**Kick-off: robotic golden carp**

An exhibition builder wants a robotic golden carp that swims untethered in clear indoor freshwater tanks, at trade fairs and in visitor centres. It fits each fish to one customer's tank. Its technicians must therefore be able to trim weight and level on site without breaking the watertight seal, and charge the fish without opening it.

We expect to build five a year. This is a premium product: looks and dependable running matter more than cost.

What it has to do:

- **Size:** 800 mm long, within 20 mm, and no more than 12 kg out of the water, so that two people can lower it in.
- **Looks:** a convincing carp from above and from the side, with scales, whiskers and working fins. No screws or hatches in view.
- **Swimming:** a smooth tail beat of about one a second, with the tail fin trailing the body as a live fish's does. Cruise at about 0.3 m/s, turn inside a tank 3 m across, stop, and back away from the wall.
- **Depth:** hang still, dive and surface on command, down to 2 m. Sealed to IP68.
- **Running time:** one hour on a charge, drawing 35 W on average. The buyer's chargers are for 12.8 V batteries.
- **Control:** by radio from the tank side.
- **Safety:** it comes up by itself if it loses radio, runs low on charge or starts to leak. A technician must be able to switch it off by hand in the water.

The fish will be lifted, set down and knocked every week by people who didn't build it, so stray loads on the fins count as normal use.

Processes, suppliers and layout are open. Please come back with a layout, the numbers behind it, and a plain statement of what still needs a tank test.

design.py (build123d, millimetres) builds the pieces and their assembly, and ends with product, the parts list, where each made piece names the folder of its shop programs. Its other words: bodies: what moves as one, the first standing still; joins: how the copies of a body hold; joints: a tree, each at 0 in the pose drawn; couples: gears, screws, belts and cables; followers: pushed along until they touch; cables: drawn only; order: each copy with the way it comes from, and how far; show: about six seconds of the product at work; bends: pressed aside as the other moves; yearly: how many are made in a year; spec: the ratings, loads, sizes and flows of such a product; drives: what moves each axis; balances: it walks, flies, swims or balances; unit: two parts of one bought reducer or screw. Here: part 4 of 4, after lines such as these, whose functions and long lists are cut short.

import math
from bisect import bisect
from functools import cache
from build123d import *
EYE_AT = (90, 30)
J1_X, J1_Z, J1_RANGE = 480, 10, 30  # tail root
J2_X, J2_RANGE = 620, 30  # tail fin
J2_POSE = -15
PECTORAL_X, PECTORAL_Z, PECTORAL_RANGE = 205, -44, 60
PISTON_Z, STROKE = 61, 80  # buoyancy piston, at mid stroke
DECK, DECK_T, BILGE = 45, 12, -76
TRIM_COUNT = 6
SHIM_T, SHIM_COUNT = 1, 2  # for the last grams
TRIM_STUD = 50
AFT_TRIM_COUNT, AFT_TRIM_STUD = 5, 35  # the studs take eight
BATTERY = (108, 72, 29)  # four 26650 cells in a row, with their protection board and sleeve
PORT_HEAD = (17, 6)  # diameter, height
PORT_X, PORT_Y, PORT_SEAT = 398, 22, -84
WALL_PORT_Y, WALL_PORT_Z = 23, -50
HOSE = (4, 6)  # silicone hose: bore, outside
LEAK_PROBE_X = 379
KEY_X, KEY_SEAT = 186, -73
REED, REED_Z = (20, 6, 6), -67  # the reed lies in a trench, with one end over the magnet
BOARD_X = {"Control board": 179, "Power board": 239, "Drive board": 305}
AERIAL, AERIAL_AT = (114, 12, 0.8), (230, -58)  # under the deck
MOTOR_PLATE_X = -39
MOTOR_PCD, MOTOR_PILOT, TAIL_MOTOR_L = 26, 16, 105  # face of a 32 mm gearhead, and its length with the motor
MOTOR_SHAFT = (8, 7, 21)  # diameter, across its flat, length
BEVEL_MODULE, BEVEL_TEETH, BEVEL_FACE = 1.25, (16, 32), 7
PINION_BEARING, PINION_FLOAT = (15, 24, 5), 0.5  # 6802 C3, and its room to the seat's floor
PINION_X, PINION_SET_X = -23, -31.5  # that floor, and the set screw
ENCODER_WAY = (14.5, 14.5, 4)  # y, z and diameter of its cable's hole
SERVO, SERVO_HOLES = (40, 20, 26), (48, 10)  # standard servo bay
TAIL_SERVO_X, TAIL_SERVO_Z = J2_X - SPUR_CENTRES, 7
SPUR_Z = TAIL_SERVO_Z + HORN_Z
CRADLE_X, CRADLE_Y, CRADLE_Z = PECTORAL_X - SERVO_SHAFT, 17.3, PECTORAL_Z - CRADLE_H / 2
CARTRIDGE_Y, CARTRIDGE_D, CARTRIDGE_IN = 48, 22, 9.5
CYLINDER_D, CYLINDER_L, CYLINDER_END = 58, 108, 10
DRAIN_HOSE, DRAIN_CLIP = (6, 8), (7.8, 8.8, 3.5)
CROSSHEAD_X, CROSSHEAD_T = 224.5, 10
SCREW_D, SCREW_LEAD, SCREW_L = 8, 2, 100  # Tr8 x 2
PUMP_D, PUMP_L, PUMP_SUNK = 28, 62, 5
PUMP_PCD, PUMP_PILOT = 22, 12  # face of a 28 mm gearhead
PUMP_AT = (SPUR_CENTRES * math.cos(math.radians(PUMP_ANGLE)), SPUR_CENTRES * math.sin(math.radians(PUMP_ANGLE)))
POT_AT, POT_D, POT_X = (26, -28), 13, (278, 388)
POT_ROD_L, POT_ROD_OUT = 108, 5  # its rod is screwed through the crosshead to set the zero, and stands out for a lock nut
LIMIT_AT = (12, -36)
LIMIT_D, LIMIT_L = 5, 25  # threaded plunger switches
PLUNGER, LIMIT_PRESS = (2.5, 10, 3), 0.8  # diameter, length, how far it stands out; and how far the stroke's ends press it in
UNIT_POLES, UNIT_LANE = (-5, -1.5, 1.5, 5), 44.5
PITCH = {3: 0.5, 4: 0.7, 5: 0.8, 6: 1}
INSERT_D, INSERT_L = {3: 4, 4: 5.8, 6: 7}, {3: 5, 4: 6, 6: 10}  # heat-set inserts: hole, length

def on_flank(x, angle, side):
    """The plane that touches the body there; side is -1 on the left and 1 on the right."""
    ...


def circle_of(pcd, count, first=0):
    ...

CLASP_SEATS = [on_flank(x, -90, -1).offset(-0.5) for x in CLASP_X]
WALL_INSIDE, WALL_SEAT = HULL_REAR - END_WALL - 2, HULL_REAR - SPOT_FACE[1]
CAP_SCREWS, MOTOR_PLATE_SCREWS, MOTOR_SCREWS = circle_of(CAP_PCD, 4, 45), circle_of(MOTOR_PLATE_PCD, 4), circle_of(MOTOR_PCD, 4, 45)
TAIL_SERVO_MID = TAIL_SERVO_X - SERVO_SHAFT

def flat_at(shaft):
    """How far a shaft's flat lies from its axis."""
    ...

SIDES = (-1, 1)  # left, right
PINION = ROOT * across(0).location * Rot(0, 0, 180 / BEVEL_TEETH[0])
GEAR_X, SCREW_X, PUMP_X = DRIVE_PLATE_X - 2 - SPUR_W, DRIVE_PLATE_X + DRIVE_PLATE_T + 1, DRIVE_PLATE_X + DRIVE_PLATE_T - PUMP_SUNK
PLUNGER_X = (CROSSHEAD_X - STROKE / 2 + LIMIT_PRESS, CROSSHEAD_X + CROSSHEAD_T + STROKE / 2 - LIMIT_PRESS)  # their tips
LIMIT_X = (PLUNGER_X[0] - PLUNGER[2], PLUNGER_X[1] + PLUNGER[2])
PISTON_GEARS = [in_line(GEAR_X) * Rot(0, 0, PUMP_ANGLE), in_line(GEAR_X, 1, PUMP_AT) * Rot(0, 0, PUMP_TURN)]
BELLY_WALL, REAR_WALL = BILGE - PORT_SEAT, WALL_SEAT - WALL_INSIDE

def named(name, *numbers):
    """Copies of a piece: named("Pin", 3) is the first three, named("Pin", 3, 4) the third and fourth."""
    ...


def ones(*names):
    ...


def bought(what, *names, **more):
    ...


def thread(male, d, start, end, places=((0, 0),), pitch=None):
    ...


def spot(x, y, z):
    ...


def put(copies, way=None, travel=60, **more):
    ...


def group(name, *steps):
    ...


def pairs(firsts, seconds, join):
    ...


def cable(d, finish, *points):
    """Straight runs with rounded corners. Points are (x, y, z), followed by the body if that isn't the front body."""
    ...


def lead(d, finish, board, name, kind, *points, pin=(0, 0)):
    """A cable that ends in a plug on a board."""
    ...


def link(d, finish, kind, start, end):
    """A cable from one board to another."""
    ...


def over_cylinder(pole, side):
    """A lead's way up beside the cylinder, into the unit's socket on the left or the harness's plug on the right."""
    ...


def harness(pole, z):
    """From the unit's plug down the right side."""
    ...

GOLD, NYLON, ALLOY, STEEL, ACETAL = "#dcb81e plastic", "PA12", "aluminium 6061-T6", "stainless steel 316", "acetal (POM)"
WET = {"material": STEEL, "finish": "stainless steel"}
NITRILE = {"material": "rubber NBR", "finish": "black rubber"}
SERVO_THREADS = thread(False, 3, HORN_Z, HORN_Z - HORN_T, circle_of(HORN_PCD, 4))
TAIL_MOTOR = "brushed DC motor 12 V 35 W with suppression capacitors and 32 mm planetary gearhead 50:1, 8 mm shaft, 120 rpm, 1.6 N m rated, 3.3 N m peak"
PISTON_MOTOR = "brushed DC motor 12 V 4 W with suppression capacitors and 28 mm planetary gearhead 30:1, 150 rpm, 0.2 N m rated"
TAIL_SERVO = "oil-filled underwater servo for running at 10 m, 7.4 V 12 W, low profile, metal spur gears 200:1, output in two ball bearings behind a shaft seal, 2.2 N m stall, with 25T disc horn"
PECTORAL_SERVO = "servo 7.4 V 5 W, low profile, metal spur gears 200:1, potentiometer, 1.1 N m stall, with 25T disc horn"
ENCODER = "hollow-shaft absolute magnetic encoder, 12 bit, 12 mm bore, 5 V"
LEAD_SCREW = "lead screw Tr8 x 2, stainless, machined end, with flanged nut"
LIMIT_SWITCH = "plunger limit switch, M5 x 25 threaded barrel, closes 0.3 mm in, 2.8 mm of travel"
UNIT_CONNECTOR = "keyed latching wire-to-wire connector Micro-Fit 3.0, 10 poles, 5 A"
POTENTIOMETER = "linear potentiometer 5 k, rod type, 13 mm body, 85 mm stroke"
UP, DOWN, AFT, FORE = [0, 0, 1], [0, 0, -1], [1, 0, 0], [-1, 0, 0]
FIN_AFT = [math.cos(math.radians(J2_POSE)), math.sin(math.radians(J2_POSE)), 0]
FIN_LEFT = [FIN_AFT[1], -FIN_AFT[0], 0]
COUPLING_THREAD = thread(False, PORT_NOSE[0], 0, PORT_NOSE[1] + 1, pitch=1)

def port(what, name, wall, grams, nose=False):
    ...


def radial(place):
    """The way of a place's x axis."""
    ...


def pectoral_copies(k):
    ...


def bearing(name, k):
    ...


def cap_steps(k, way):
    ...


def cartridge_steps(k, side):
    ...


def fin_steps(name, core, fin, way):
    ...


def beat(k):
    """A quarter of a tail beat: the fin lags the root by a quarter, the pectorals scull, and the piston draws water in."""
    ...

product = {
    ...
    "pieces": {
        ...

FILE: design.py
        **bought("ISO4762 M3x14", "Rib screw", **WET),
        **bought("ISO4762 M3x20", "Lead nut screw", **WET),
        **bought("ISO4762 M4x10", "Shaft screw", **WET),
        **bought("flanged button head screw ISO 7380-2 M4 x 12", "Lid screw", "Head screw", grams=1.8, threads=thread(True, 4, 0, -12), **WET),
        **bought("ISO4762 M4x14", "Bulkhead screw", **WET),
        **bought("ISO4762 M4x16", "Arm screw", **WET),
        **bought("ISO4762 M4x20", "Guide screw", **WET),
        **bought("ISO4762 M6x30", "Keel screw", **WET),
        **bought("ISO10642 M3x10", "Tail motor screw", "Piston motor screw", **WET),
        **bought("ISO10642 M3x12", "Strip screw", "Cap screw", **WET),
        **bought("ISO7380 M3x6", "Pectoral fin screw", **WET),
        **bought("ISO4026 M3x4", "Set screw", **WET),
        **bought("ISO4026 M4x5", "Pinion set screw", **WET),
        **bought("TAPPING 2.9x9.5", "Tray screw", "Cradle screw", "Pectoral servo screw", **WET),
        **bought("TAPPING 2.9x13", "Cartridge screw", **WET),
        **bought("ROD M4x130", "Tie rod", **WET),
        **bought(f"ROD M4x{TRIM_STUD}", "Trim stud", **WET),
        **bought(f"ROD M4x{AFT_TRIM_STUD}", "Aft trim stud", **WET),
        **bought("large washer ISO 7093 4.3 x 12 x 1", "Tie washer", grams=0.8, **WET),
        **bought("ISO4032 M4", "Tie nut", "Potentiometer nut", **WET),
        **bought("ISO10511 M4", "Trim nut", **WET),
        **bought("ISO4035 M5", "Limit nut", **WET),
        **bought("CLINCH M3", "Saddle nut"),
        **bought("ISO4035 M10x1", "Port nut", **WET),
        **bought("thick washer DIN 7349 4.3 x 12 x 1.6", "Shaft washer", grams=1.2, **WET),
        **bought("ISO2338 3x6", "Drive pin", **WET),
        **bought("coiled spring pin ISO 8750 3 x 16", "Fin cross pin", material="stainless spring steel 301", finish="stainless steel", grams=0.6),
        **bought("ISO2338 4x12", "Fin stop pin", **WET),
        **bought("ISO2338 5x24", "Stop pin", **WET),
        **bought("INSERT M3x5", "Strip insert"),
        **bought("knurled heat-set insert M4, 6.3 x 6, for a 5.8 hole", "Lid insert", "Front insert", "Rear insert", "Bulkhead insert", material="brass C360", finish="brass", grams=0.9, threads=thread(False, 4, 0, -INSERT_L[4])),
        **bought("knurled compression limiter for M4, 5 x 6.5 x 6", "Lid limiter", grams=0.6, **WET),
        **bought("INSERT M6x10", "Keel insert"),
        **bought("STANDOFF M3x8", "Standoff"),
        **bought("parallel key DIN 6885 A 4 x 4 x 10", "Key", material="steel C45", finish="steel", grams=1.1),
        **bought("shim ring DIN 988 12 x 18 x 0.3", "Shaft shim", material="spring steel", finish="steel", grams=0.3),
        **bought("circlip DIN 471 8 x 0.8", "Pectoral circlip", material="stainless spring steel 301", finish="stainless steel", grams=0.2),
        **bought("ball bearing 6802 with C3 clearance, 15 x 24 x 5", "Pinion bearing inner", "Pinion bearing outer", material="bearing steel 100Cr6", finish="steel"),
        **bought("BEARING 6901", "Tail bearing inner", "Tail bearing outer"),
        **bought("BEARING 688", "Pectoral bearing inner", "Pectoral bearing outer"),
        **bought("flanged ball bearing F686, 6 x 13 x 5", "Screw bearing inner", "Screw bearing outer", material="bearing steel 100Cr6", finish="steel"),
        **bought("flanged polymer plain bush 8 x 10 x 7", "Fin bush", material=ACETAL, finish="dark grey plastic", grams=0.4),
        **bought("rotary shaft lip seal 12 x 20 x 4, stainless spring", "Tail lip seal", grams=2, **NITRILE),
        **bought("rotary shaft lip seal 8 x 18 x 5, stainless spring", "Pectoral lip seal", grams=1.5, **NITRILE),
        **bought("O-ring 225 x 3", "Lid O-ring", grams=6, **NITRILE),
        **bought("ORING 53x2", "Bulkhead O-ring", **NITRILE),
        **bought("ORING 41.5x1.5", "Cap O-ring", **NITRILE),
        **bought("ORING 19x2", "Cartridge O-ring", **NITRILE),
        **bought("ORING 44.5x3", "Piston O-ring", **NITRILE),
        **bought("ORING 11.5x1.5", "Port O-ring", **NITRILE),
        **bought("ORING 8x2", "Potentiometer O-ring", **NITRILE),
        **bought("rubber buffer sleeve 4.8 x 8 x 15", "Stop sleeve", grams=0.6, **NITRILE),
        **bought(TAIL_MOTOR, "Tail motor", material="steel C45", finish="black paint", grams=420, threads=thread(False, 3, 0, -7, MOTOR_SCREWS)),
        **bought(TAIL_MOTOR, "Tail motor shaft", material="steel C45", finish="steel", grams=11),
        **bought("straight bevel gear, module 1.25, 16 teeth, case-hardened, hub ground to 15 k5, 8 H7 D-bore, tapped M4", "Bevel pinion", material="case-hardening steel 16MnCr5", finish="steel", grams=22,
                 threads=[{"male": False, "d": 4, "pitch": PITCH[4], "from": [PINION_BEARING[0] / 2, 0, PINION_SET_X], "to": [flat_at(MOTOR_SHAFT), 0, PINION_SET_X]}]),
        **bought("straight bevel gear, module 1.25, 32 teeth, case-hardened, 12 mm keyed bore", "Bevel wheel", material="case-hardening steel 16MnCr5", finish="steel", grams=58),
        **bought(ENCODER, "Encoder head", material="PBT-GF30", finish="black plastic", grams=9),
        **bought(ENCODER, "Encoder ring", material=STEEL, finish="steel", grams=14),
        **bought(TAIL_SERVO, "Tail servo", material=ALLOY, finish="#2a4f9a paint", grams=75),
        **bought(TAIL_SERVO, "Tail servo horn", grams=7, threads=SERVO_THREADS, **WET),
        **bought(PECTORAL_SERVO, "Pectoral servo", material="PA6-GF30", finish="black plastic", grams=48),
        **bought(PECTORAL_SERVO, "Pectoral servo horn", material=ALLOY, finish="aluminium", grams=4, threads=SERVO_THREADS),
        **bought(PISTON_MOTOR, "Piston motor", material="steel C45", finish="steel", grams=150, threads=thread(False, 3, 0, -7, circle_of(PUMP_PCD, 2))),
        **bought(PISTON_MOTOR, "Piston motor shaft", material="steel C45", finish="steel", grams=6),
        **bought(LEAD_SCREW, "Lead screw", grams=38, **WET),
        **bought(LEAD_SCREW, "Lead nut", material="phosphor bronze", finish="bronze", grams=12),
        **bought(POTENTIOMETER, "Stroke potentiometer", material=ALLOY, finish="black paint", grams=35),
        **bought(POTENTIOMETER, "Stroke potentiometer rod", grams=10, threads=thread(True, 4, 0, POT_ROD_OUT + CROSSHEAD_T), **WET),
        **bought(LIMIT_SWITCH, "Limit switch", grams=3, threads=thread(True, LIMIT_D, 0, LIMIT_L), **WET),
        **bought(LIMIT_SWITCH, "Limit plunger", grams=0.4, **WET),
        **bought(UNIT_CONNECTOR, "Unit socket", "Unit plug", material="PA6", finish="black plastic", grams=2),
        **bought("reed stop switch, normally open, 0.5 A", "Stop reed switch", material="ABS", finish="black plastic", grams=3),
        **bought("MAGNET 8x4", "Key magnet"),
        **bought("keeper disc for a magnet, 10 x 1", "Key keeper", material="stainless steel 430", finish="stainless steel", grams=0.6),
        **bought("silicone grommet sleeve 3 x 4.2 x 18", "Cable grommet", material="silicone", finish="black rubber", grams=0.1),
        **bought("leak sensor, two gilt electrodes", "Leak probe", material="ABS", finish="black plastic", grams=1),
        **bought("adhesive strip antenna 434 MHz with U.FL lead", "Aerial", material="PC", finish="black plastic", grams=2),
        **bought("battery pack LiFePO4 12.8 V 4 Ah, four 26650 cells, with protection board and thermistor", "Battery", material="PVC", finish="#2f7d4a plastic", grams=400),
        **port("keyed underwater charge socket, M10 x 1 body, M8 coupling, 2 poles, 3 A", "Charge socket", BELLY_WALL, 18, nose=True),
        **bought("knurled sealing cap with O-ring for an M8 coupling", "Charge cap", material=ACETAL, finish=GOLD, grams=2, threads=COUPLING_THREAD),
        **port("barbed bulkhead fitting, M10 x 1, for 4 mm hose", "Water port", BELLY_WALL, 18),
        **port("depth sensor, 2 bar, I2C, in an M10 x 1 body", "Depth sensor", REAR_WALL, 20),
        **port("keyed underwater socket, M10 x 1 body, M8 coupling, 3 poles, 4 A", "Servo socket", REAR_WALL, 20, nose=True),
        **bought("keyed underwater plug with O-ring, M8 coupling, 3 poles, 4 A, moulded on the servo's lead", "Servo plug", material="TPU", finish="black plastic", grams=5, threads=COUPLING_THREAD),
        **port("pressure relief valve, opens at 0.1 bar, with a port for the vacuum test, M10 x 1", "Relief valve", BELLY_WALL, 16),
        **bought("barbed swivel elbow M5 with sealing washer, for 4 mm hose", "Hose elbow", grams=5, threads=thread(True, 5, 0, -CYLINDER_END), **WET),
        **bought("silicone hose 4 x 6", "Water hose", material="silicone", finish="white plastic", grams=2, tube=HOSE[1]),
        **bought("spring band clip for 6 mm hose", "Hose clip", grams=0.3, **WET),
        **bought("silicone hose 6 x 8", "Drain hose", material="silicone", finish="white plastic", grams=4, tube=DRAIN_HOSE[1]),
        **bought("spring band clip for 8 mm hose", "Drain clip", grams=0.4, **WET),
    },
    "bodies": {
        "front body": ["Hull tub-1"],
        "tail rotor": ones("Tail motor shaft", "Bevel pinion", "Pinion set screw", "Pinion bearing inner"),
        "tail link": [*ones("Tail shaft", "Bevel wheel", "Key", "Encoder ring", "Spine", "Tail servo", "Front rib", "Rear rib", "Front float", "Rear float", "Tail skin", "Fin stop pin"),
                      *named("Tail bearing inner", 2), *named("Shaft shim", 2), *named("Yoke arm", 2), *named("Shaft washer", 2), *named("Shaft screw", 2), *named("Arm screw", 4),
                      *named("Tail servo screw", 4), *named("Fin bush", 2), *named("Rib screw", 2), *named("Side float", 2), *named("Yoke float", 2), *named("Knuckle float", 2)],
        "servo output": [*ones("Tail servo horn", "Servo gear"), *named("Servo gear screw", 2)],
        "fin link": [*ones("Fin shaft", "Fin clamp", "Clamp bar", "Tail plate", "Tail fin", "Peduncle float", "Peduncle skin"), *named("Clamp screw", 4), *named("Fin cross pin", 2)],
        "left fin": pectoral_copies(1),
        "right fin": pectoral_copies(2),
        "piston": [*ones("Piston", "Crosshead", "Lead nut", "Stroke potentiometer rod", "Potentiometer nut", "Piston O-ring"), *named("Lead nut screw", 4)],
        "screw": ["Lead screw-1", "Piston gear-1", "Set screw-1", *named("Screw bearing inner", 2)],
        "piston rotor": ["Piston motor shaft-1", "Piston gear-2", "Set screw-2"],
        "front plunger": ["Limit plunger-1"],
        "rear plunger": ["Limit plunger-2"],
    },
    "joins": [
        # the inserts are melted in with a hot tip
        *pairs(named("Lid insert", 16) + named("Front insert", 5) + named("Bulkhead insert", 4) + named("Keel insert", 2) + named("Strip insert", 10) + named("Rear insert", 2), ["Hull tub-1"], "press"),
        *pairs(named("Lid limiter", 16), ["Hull lid-1"], "press"),
        *pairs(named("Standoff", 12) + named("Saddle nut", 6), ["Chassis tray-1"], "press"),
        *pairs(["Dorsal fin-1", "Tail fin-1", *named("Pelvic fin", 2), *ones("Left pectoral fin", "Right pectoral fin")],
               ["Dorsal core-1", "Tail plate-1", *named("Pelvic core", 2), *named("Pectoral plate", 2)], "overmould"),
        # the fixed fins are bonded to the skin with silicone adhesive and come off with it; their cores only stand in the hull's slots
        *pairs(["Dorsal fin-1", *named("Pelvic fin", 2)], ["Body skin-1"], "glue"),
        *pairs(ones("Leak probe", "Stop reed switch", "Key keeper", "Aerial", "Collar float"), ["Hull tub-1"], "glue"),
        ["Key magnet-1", "Stop key-1", "glue"], ["Key magnet-1", "Key keeper-1", "magnet"],
        # the eyes stand through the head's skin and button it to its form; it is stretched over them to come off
        *pairs(named("Eye", 2), ["Head form-1"], "glue"),
        *pairs(named("Side float", 2), ["Spine-1"], "glue"),
        *pairs(named("Yoke float", 2) + named("Knuckle float", 2), named("Side float", 2) + named("Yoke float", 2), "glue"),
        ["Unit socket-1", "Front saddle-1", "glue"],
        ["Battery pad-1", "Battery strap-1", "glue"], ["Encoder ring-1", "Tail shaft-1", "glue"],
        *pairs(named("Tail bearing outer", 2) + named("Tail lip seal", 2), 2 * named("Seal cap", 2), "press"),
        # these inner rings are a push fit, so that a cap comes off with its bearing; the balls keep them against the shaft's shoulders
        *pairs(named("Tail bearing inner", 2), ["Tail shaft-1"], "press"),
        ["Pinion bearing inner-1", "Bevel pinion-1", "press"], ["Bevel pinion-1", "Tail motor shaft-1", "glue"],
        *pairs(named("Stop pin", 4), ["Bulkhead-1"], "press"),
        *pairs(named("Stop sleeve", 4), named("Stop pin", 4), "press"),
        *[pair for k in (1, 2) for pair in pairs(named("Pectoral bearing outer", 2 * k - 1, 2 * k) + [f"Pectoral lip seal-{k}"], [f"Cartridge-{k}"], "press")],
        *[pair for k in (1, 2) for pair in pairs(named("Drive pin", 2 * k - 1, 2 * k), [f"Pectoral shaft-{k}"], "press")],
        *pairs(named("Screw bearing outer", 2), ["Drive plate-1"], "press"),
        *pairs(named("Fin bush", 2) + ["Fin stop pin-1"], ["Spine-1"], "press"),
        *[pair for name in ones("Fin clamp", "Fin shaft") for pair in pairs(named("Fin cross pin", 2), [name], "press")],
        *pairs(ones("Hose elbow", "Water port"), ["Water hose-1"], "press"),
        *pairs(named("Hose clip", 2), ["Water hose-1"], "clamp"),
        ["Drain hose-1", "Front saddle-1", "press"], ["Drain clip-1", "Drain hose-1", "clamp"],
        ["Cable grommet-1", "Motor plate-1", "press"],
        *pairs(named("Inner pectoral plug", 2) + named("Outer pectoral plug", 2), 2 * ones("Left pectoral fin", "Right pectoral fin"), "press"),
    ],
    # The ranges are the controller's. Behind them both joints of the tail have stops at 32 degrees, and the piston its limit switches.
    "joints": [
        {"name": "tail root", "type": "hinge", "on": "front body", "moves": "tail link", "at": spot(J1_X, 0, J1_Z), "axis": UP, "range": [-J1_RANGE, J1_RANGE]},
        {"name": "tail fin", "type": "hinge", "on": "tail link", "moves": "fin link", "at": spot(J2_X, 0, 0), "axis": UP, "range": [-J2_RANGE - J2_POSE, J2_RANGE - J2_POSE]},
        *[{"name": f"{word} pectoral", "type": "hinge", "on": "front body", "moves": f"{word} fin", "at": spot(PECTORAL_X, side * CARTRIDGE_Y, PECTORAL_Z), "axis": [0, 1, 0],
           "range": [-PECTORAL_RANGE, PECTORAL_RANGE]} for word, side in zip(("left", "right"), SIDES)],
        {"name": "buoyancy", "type": "slide", "on": "front body", "moves": "piston", "at": spot(CROSSHEAD_X, 0, PISTON_Z), "axis": AFT, "range": [-STROKE / 2, STROKE / 2]},
        {"name": "tail motor", "type": "hinge", "on": "front body", "moves": "tail rotor", "at": spot(J1_X + MOTOR_PLATE_X, 0, J1_Z), "axis": AFT},
        {"name": "fin servo", "type": "hinge", "on": "tail link", "moves": "servo output", "at": spot(TAIL_SERVO_X, 0, SPUR_Z), "axis": UP},
        {"name": "lead screw", "type": "hinge", "on": "front body", "moves": "screw", "at": spot(SCREW_X, 0, PISTON_Z), "axis": AFT},
        {"name": "piston motor", "type": "hinge", "on": "front body", "moves": "piston rotor", "at": spot(PUMP_X, PUMP_AT[0], PISTON_Z + PUMP_AT[1]), "axis": AFT},
        *[{"name": f"{word} plunger", "type": "slide", "on": "front body", "moves": f"{word} plunger", "at": spot(x, LIMIT_AT[0], PISTON_Z + LIMIT_AT[1]), "axis": way, "range": [0, PLUNGER[2] - 0.2]}
          for word, x, way in zip(("front", "rear"), PLUNGER_X, (FORE, AFT))],
    ],
    "followers": [{"joint": f"{word} plunger", "between": [f"Limit plunger-{k}", "Crosshead-1"], "toward": -1} for k, word in ((1, "front"), (2, "rear"))],
    "couples": [
        {"follows": "tail motor", "drive": "tail root", "ratio": -BEVEL_TEETH[1] / BEVEL_TEETH[0], "between": ["Bevel pinion-1", "Bevel wheel-1"]},
        {"follows": "fin servo", "drive": "tail fin", "ratio": -1, "between": ["Servo gear-1", "Fin shaft-1"]},
        {"follows": "lead screw", "drive": "buoyancy", "ratio": -360 / SCREW_LEAD, "between": ["Lead screw-1", "Lead nut-1"], "unit": True},
        {"follows": "piston motor", "drive": "lead screw", "ratio": -1, "between": ["Piston gear-2", "Piston gear-1"]},
    ],
    "drives": [
        {"joint": "tail root", "by": ones("Tail motor", "Tail motor shaft"), "rated": 3, "peak": 6, "speed": 300},
        {"joint": "tail fin", "by": ones("Tail servo", "Tail servo horn"), "rated": 1, "peak": 2, "speed": 300},
        {"joint": "left pectoral", "by": ["Pectoral servo-1", "Pectoral servo horn-1"], "rated": 0.5, "peak": 1, "speed": 300},
        {"joint": "right pectoral", "by": ["Pectoral servo-2", "Pectoral servo horn-2"], "rated": 0.5, "peak": 1, "speed": 300},
        {"joint": "buoyancy", "by": ones("Piston motor", "Piston motor shaft"), "rated": 100, "peak": 180, "speed": 5},
    ],
    # each sleeve's soft cuff rides on the next one as the tail swings, and stretches by about 5 % at the stops
    "bends": [["Body skin-1", "Tail skin-1"], ["Tail skin-1", "Peduncle skin-1"]],
    # Rails:
    #   12.8 V, 15 A fuse: battery -> power board. The stop key closes the reed switch; without it both switches behind the fuse are open, and nothing draws from the battery.
    #   12.8 V behind the drive switch, 8 A peak: power board -> drive board; VNH5019 -> tail motor (7 A peak), DRV8871 -> piston motor (limited to 0.64 A). The charger opens this switch too.
    #   7.4 V from that rail, 5 A: buck converter on the power board -> drive board -> tail servo (2.6 A peak, behind a resetting fuse of its own), two pectoral servos (1.2 A peak each).
    #   5 V behind the logic switch, 0.5 A: power board -> control board, encoder; 3.3 V from there for controller, radio, gyroscope and compass.
    # The controller starts when the key goes in, and leaves the drives at rest until the radio asks for them.
    # Inputs of the control board: encoder, stroke potentiometer, two limit switches, depth sensor, leak probe, aerial; battery voltage and motor current by the board leads.
    # The leads between the boards and to the buoyancy unit are wires side by side, given by their thickness
    # On each board, plugs with unlike pins differ in series or poles: supply PH 3, depth PH 4, stroke GH 3, encoder GH 4; pectoral servos XH 3, tail servo XH 4.
    # The encoder's lead gets its plug after it is threaded through the grommet. All leads are plugged to the boards before the buoyancy unit goes in.
    "cables": [
        *[lead(3, f"{colour} rubber", "Power board", "battery", "XT30", (255 + x, -BATTERY[1] / 2, -46), (255 + x, -55, -46), (229 + x, -55, 21.6), pin=(x, 0)) for colour, x in (("red", 2.5), ("black", -2.5))],
        lead(2, "red rubber", "Power board", "charge", "XH", (PORT_X, 0, BILGE + 13), (PORT_X, 0, -54.5), (375, 50, -48), (249, 55, -45), (249, 55, 6.6)),
        lead(1.5, "white rubber", "Power board", "stop", "PH", (KEY_X - REED[0], 0, REED_Z + 3), (145, 0, REED_Z + 3), (145, 49, -28), (147, 51, -2), (229, 51, 2.6)),
        link(2.5, "red rubber", "VH", ("Power board", "drive"), ("Drive board", "power")),
        link(1.5, "white rubber", "PH", ("Power board", "control"), ("Control board", "power")),
        link(1.5, "grey rubber", "GH", ("Control board", "drive"), ("Drive board", "control")),
        *[lead(2.5, f"{colour} rubber", "Drive board", "tail motor", "VH", (J1_X + MOTOR_PLATE_X - TAIL_MOTOR_L, 9 + y, J1_Z + 6), pin=(0, y)) for colour, y in (("red", 2), ("black", -2))],
        *[lead(3.5, "black rubber", "Drive board", f"{word} servo", "XH", (CRADLE_X - SERVO[0] / 2, side * 4, PECTORAL_Z), (153, side * 4, PECTORAL_Z), (153, side * 49, -34), (160, side * 57, -8), (240, side * 63, -2),
               (298, side * 62, 8))
          for word, side in zip(("left", "right"), SIDES)],
        lead(3.5, "black rubber", "Drive board", "tail servo", "XH", (WALL_INSIDE - 9, 0, WALL_PORT_Z), (388, 0, WALL_PORT_Z), (370, 20, -26), (340, 21, 11)),
        # the servo's own lead passes under the tail's axis, where the swing doesn't pull it
        cable(3.5, "black rubber", (WALL_SEAT + PORT_HEAD[1] + 22, 0, WALL_PORT_Z), (462, 0, WALL_PORT_Z), (486, 2, -46, "tail link"), (506, 13, -40, "tail link"), (527, 14, -7, "tail link"),
              (543, 14, -7, "tail link"), (552, 5, -7, "tail link"), (TAIL_SERVO_MID - SERVO[0] / 2, 5, -7, "tail link")),
        lead(2.5, "grey rubber", "Control board", "encoder", "GH", (J1_X - 12.5, ENCODER_WAY[0], J1_Z + 16.5), (J1_X - 17, ENCODER_WAY[0], J1_Z + ENCODER_WAY[1]), (405, ENCODER_WAY[0], J1_Z + ENCODER_WAY[1]),
             (405, 56, 17), (191, 55, 11)),
        lead(2, "blue rubber", "Control board", "depth", "PH", (WALL_INSIDE - 11, WALL_PORT_Y, WALL_PORT_Z), (393, WALL_PORT_Y, WALL_PORT_Z), (385, 56, -28), (378, 63, 22), (184, 61, 20), (181, 29, 10)),
        lead(1.5, "blue rubber", "Control board", "leak", "PH", (LEAK_PROBE_X, -8, BILGE + 1.5), (LEAK_PROBE_X, -20, BILGE + 1.5), (377, -50, -48), (340, -58, -40), (330, -66, 12), (189, -62, 10)),
        lead(1.2, "black rubber", "Control board", "aerial", "U.FL", (AERIAL_AT[0] - AERIAL[0] / 2, AERIAL_AT[1], DECK - DECK_T - 0.7), (158, -56, 28), (154, -30, 2)),
        # the buoyancy unit's own leads, tied to the motor's can and the tie rods, and the harness that they plug into
        cable(2, "red rubber", (PUMP_X + PUMP_L, PUMP_AT[0], PISTON_Z + PUMP_AT[1]), (246, PUMP_AT[0], PISTON_Z + PUMP_AT[1]), (266, -21, 32), (297, -21, 32), (297, -UNIT_LANE, 38), *over_cylinder(0, -1)),
        cable(1.5, "yellow rubber", (LIMIT_X[0] - LIMIT_L, LIMIT_AT[0], PISTON_Z + LIMIT_AT[1]), (149, LIMIT_AT[0], PISTON_Z + LIMIT_AT[1]), (149, -16, 14), (240, -16, 20), (266, -18.5, 29.5), (301, -18.5, 29.5),
              (301, -UNIT_LANE, 34), *over_cylinder(1, -1)),
        cable(1.5, "yellow rubber", (LIMIT_X[1] + LIMIT_L, LIMIT_AT[0], PISTON_Z + LIMIT_AT[1]), (309, LIMIT_AT[0], PISTON_Z + LIMIT_AT[1]), (309, -UNIT_LANE, 31), *over_cylinder(2, -1)),
        cable(1.5, "grey rubber", (POT_X[1], POT_AT[0], PISTON_Z + POT_AT[1]), (399, POT_AT[0], PISTON_Z + POT_AT[1]), (399, POT_AT[0], 14), (374, POT_AT[0], 15), (315, 24, 23), (315, -UNIT_LANE, 28), *over_cylinder(3, -1)),
        lead(1.5, "grey rubber", "Control board", "stroke", "GH", *harness(0, 28), (178, 50, 26), (178, 44, 4)),
        lead(1.5, "yellow rubber", "Control board", "limit out", "PH", *harness(1, 24), (200, 48, 20), (186, 10, 12), (166, 0, 6)),
        lead(1.5, "yellow rubber", "Control board", "limit in", "PH", *harness(2, 20), (208, 46, 17)),
        lead(2, "red rubber", "Drive board", "piston motor", "XH", *harness(3, 15), (318, 0, 14)),
    ],
    "order": [
        put("Hull tub-1"),
        put(named("Lid insert", 16) + named("Keel insert", 2), UP, 140),
        put(named("Front insert", 5), FORE),
        put(named("Bulkhead insert", 4) + named("Rear insert", 2), AFT),
        put(named("Strip insert", 6) + ["Key keeper-1"], DOWN),
        *[put(named("Strip insert", k, k + 1), list(seat.z_dir)) for k, seat in zip((7, 9), CLASP_SEATS)],
        put(named("Port O-ring", 3), DOWN), put(ones("Charge socket", "Water port", "Relief valve"), DOWN),
        put(named("Port nut", 3), path=[[0, 0, 22], [-30, 0, 0], [0, 0, 130]]),
        put(named("Port O-ring", 4, 5), AFT), put(ones("Depth sensor", "Servo socket"), AFT),
        put(named("Port nut", 4, 5), path=[[-12, 0, 0], [0, 0, 20], [-40, 0, 0], [0, 0, 120]]),
        put("Stop reed switch-1", UP, 140), put("Aerial-1", path=[[0, 0, -5], [0, 30, 0], [0, 0, 60]]),
        put("Leak probe-1", UP, 140),
        put("Keel-1", UP, 140), put("Battery-1", UP, 120),
        group("battery strap", put("Battery strap-1"), put("Battery pad-1", DOWN)), put("@battery strap", UP, 120), put(named("Keel screw", 2), UP, 150),
        group("pinion", put("Bevel pinion-1"), put(bearing("Pinion", 1), FORE, 30)),
        group("tail motor", put(ones("Tail motor", "Tail motor shaft")), put("Motor plate-1", AFT), put(named("Tail motor screw", 4), AFT), put("@pinion", AFT), put("Pinion set screw-1", radial(PINION), 40)),
        group("tail shaft", put("Tail shaft-1"), put("Key-1", AFT, 20), put("Bevel wheel-1", DOWN), put("Shaft shim-2", DOWN), put("Encoder ring-1", UP), put("Shaft shim-1", UP)),
        group("upper cap", *cap_steps(1, UP), put("Encoder head-1", DOWN, 20), put(named("Encoder screw", 2), DOWN, 30)),
        group("lower cap", *cap_steps(2, DOWN)),
        # the mesh is seen and shimmed through the open top of the case, before the upper cap goes on
        # a 12.2 x 15.5 sleeve backs each inner ring through its cap's empty seal seat; the lip seals go in last, over the shaft's cones
        group("tail drive", put("Bulkhead-1"), put(named("Stop pin", 2), UP), put(named("Stop pin", 3, 4), DOWN), put(named("Stop sleeve", 2), UP), put(named("Stop sleeve", 3, 4), DOWN),
              put("@lower cap", DOWN), put(named("Cap screw", 5, 8), DOWN), put("@tail shaft", UP, 100), put("Pinion shim-1", FORE), put("@tail motor", FORE), put(named("Motor plate screw", 4), FORE, 130),
              put("@upper cap", UP), put(named("Cap screw", 4), UP), put("Tail lip seal-1", UP, 30), put("Tail lip seal-2", DOWN, 30), put("Cable grommet-1", FORE, 130), put("Bulkhead O-ring-1", FORE, 100)),
        put("Collar float-1", AFT, 100), put("@tail drive", AFT, 120), put(named("Bulkhead screw", 4), AFT, 120),
        group("pectoral servos", put("Servo cradle-1"),
              *[step for k, side in zip((1, 2), SIDES) for step in (put([f"Pectoral servo-{k}", f"Pectoral servo horn-{k}"], [0, side, 0]), put(named("Pectoral servo screw", 4 * k - 3, 4 * k), [0, side, 0]),
                                                                      put(named("Dog screw", 2 * k - 1, 2 * k), [0, side, 0]))]),
        put("@pectoral servos", UP, 120), put(named("Cradle screw", 4), UP, 130),
        *cartridge_steps(1, -1), *cartridge_steps(2, 1),
        group("piston", put("Piston-1"), put("Piston O-ring-1", AFT, 20)),
        group("crosshead", put("Crosshead-1"), put("Lead nut-1", FORE, 20)),
        group("screw drive", put("Drive plate-1"), put(bearing("Screw", 1), AFT, 20), put(bearing("Screw", 2), FORE, 20),
              put("Lead screw-1", AFT), put(ones("Piston motor", "Piston motor shaft"), AFT), put(named("Piston motor screw", 2), FORE), put(ones("Limit switch", "Limit plunger"), FORE), put("Limit nut-1", FORE),
              *[step for k in (1, 2) for step in (group(f"piston gear {k}", put(f"Piston gear-{k}"), put(f"Set screw-{k}", radial(PISTON_GEARS[k - 1]), 30)), put(f"@piston gear {k}", FORE))]),
        group("buoyancy unit", put("Cylinder-1"), put("@piston", FORE, 80), put("Front saddle-1", FORE, 80), put("Limit nut-2", FORE), put(["Limit switch-2", "Limit plunger-2"], AFT, 120), put("Limit nut-3", AFT, 120),
              put(ones("Stroke potentiometer", "Stroke potentiometer rod"), AFT, 190), put("Potentiometer O-ring-1", AFT), put("Rear saddle-1", AFT), put("Hose elbow-1", AFT), put(named("Tie washer", 3, 4), FORE),
              put("@crosshead", FORE), put(named("Lead nut screw", 4), FORE), put("Potentiometer nut-1", FORE), put(named("Guide rod", 2), FORE, 120), put(named("Tie rod", 2), AFT, 150), put(named("Tie sleeve", 2), AFT, 150),
              put(named("Tie washer", 2), AFT), put(named("Tie nut", 2), AFT), put("@screw drive", FORE, 130), put(named("Guide screw", 2), FORE), put("Unit socket-1", UP)),
        group("chassis", put("Chassis tray-1"), put(named("Standoff", 12) + named("Saddle nut", 6), DOWN, 20), put(ones(*BOARD_X), UP), put(named("Board screw", 12), UP)),
        put("@chassis", UP, 100), put(named("Tray screw", 6), UP, 130),
        put("@buoyancy unit", UP, 100), put(named("Saddle screw", 6), UP, 130), put("Unit plug-1", [0, 1, 0]),
        # the hose's lower end is clipped on before the tail drive goes in, and only its upper end now
        put("Water hose-1", in_place="threaded"), put(named("Hose clip", 2), in_place="opened"),
        # the drain is clipped to its saddle on the bench, and fed through the tray as the unit is lowered
        put("Drain hose-1", in_place="threaded"), put("Drain clip-1", in_place="opened"),
        put("Yoke arm-1", UP), put("Yoke arm-2", DOWN, 90), put("Shaft washer-1", UP), put("Shaft washer-2", DOWN, 90), put("Shaft screw-1", UP), put("Shaft screw-2", DOWN, 90),
        put(named("Aft trim stud", 2), AFT), *[put(name, AFT) for name in named("Aft trim weight", AFT_TRIM_COUNT)], put(named("Trim nut", 3, 4), AFT),
        group("spine", put("Spine-1"), put("Fin bush-1", path=[[0, 0, 10], [30, 0, 0]]), put("Fin bush-2", path=[[0, 0, -10], [30, 0, 0]]), put("Fin stop pin-1", UP), put(ones("Tail servo", "Tail servo horn"), UP),
              put(named("Tail servo screw", 4), UP), put("Servo gear-1", UP), put(named("Servo gear screw", 2), UP)),
        put("@spine", AFT), put(named("Arm screw", 2), UP), put(named("Arm screw", 3, 4), DOWN, 90), put("Servo plug-1", AFT, 20),
        *[put(f"{name} float-{k}", [0, side, 0], 90) for name in ("Side", "Yoke", "Knuckle") for k, side in zip((1, 2), SIDES)],
        *[put(name, AFT, 120) for name in ones("Front rib", "Front float", "Rear float", "Rear rib")],
        put(named("Rib screw", 2), DOWN, 90),
        put("Fin clamp-1", AFT), put("Fin shaft-1", UP, 110), put(named("Fin cross pin", 2), FIN_LEFT, 100),
        group("lid", put("Hull lid-1"), put(named("Lid limiter", 16), DOWN, 20)),
        put("Lid O-ring-1", UP, 90), put("@lid", UP, 90), put(named("Lid screw", 16), UP, 90),
        put(named("Trim stud", 2), FORE), *[put(name, FORE) for name in named("Trim weight", TRIM_COUNT) + named("Trim shim", SHIM_COUNT)],
        put(named("Trim nut", 2), FORE), put("Head form-1", FORE), put(named("Head screw", 3), FORE, 130),
        # the tail's sleeve stretches as it is drawn on, until its lugs drop in ahead of the front rib
        put("Tail skin-1", AFT, 230),
        put("Peduncle float-1", FIN_AFT),
        # the body's and the peduncle's sleeves are stretched open and drawn on
        put("Body skin-1", in_place="opened"), put(named("Retaining strip", 2), DOWN), put(named("Strip screw", 6), DOWN),
        *[put(names, list(seat.z_dir)) for k, seat in zip((1, 2), CLASP_SEATS) for names in (f"Belly clasp-{k}", named("Strip screw", 2 * k + 5, 2 * k + 6))],
        put("Head skin-1", FORE, 200),
        *[put(f"Eye-{k}", list(on_flank(*EYE_AT, side).z_dir)) for k, side in zip((1, 2), SIDES)],
        *fin_steps("dorsal fin", "Dorsal core-1", "Dorsal fin-1", UP),
        *[step for k, side in zip((1, 2), SIDES) for step in fin_steps(f"pelvic fin {k}", f"Pelvic core-{k}", f"Pelvic fin-{k}", [0, side, 0])],
        put("Clamp bar-1", FIN_AFT), *fin_steps("tail fin", "Tail plate-1", "Tail fin-1", FIN_AFT), put(named("Clamp screw", 4), FIN_LEFT, 100),
        put("Peduncle skin-1", in_place="opened"),
        *fin_steps("left pectoral fin", "Pectoral plate-1", "Left pectoral fin-1", [0, -1, 0]),
        *fin_steps("right pectoral fin", "Pectoral plate-2", "Right pectoral fin-1", [0, 1, 0]),
        put(named("Pectoral fin screw", 4), DOWN, 90), put(named("Inner pectoral plug", 2) + named("Outer pectoral plug", 2), DOWN), put("Charge cap-1", DOWN),
        group("stop key", put("Stop key-1"), put("Key magnet-1", UP, 20)), put("@stop key", DOWN),
    ],
    "show": [beat(k) for k in range(1, 17)],
    "spec": {"size": [800, None, None], "grams": 12000, "volts": 12.8, "watts": 35, "run_hours": 1, "ip": 68, "depth_m": 2, "use": "wet, fresh water, indoor tank"},
}
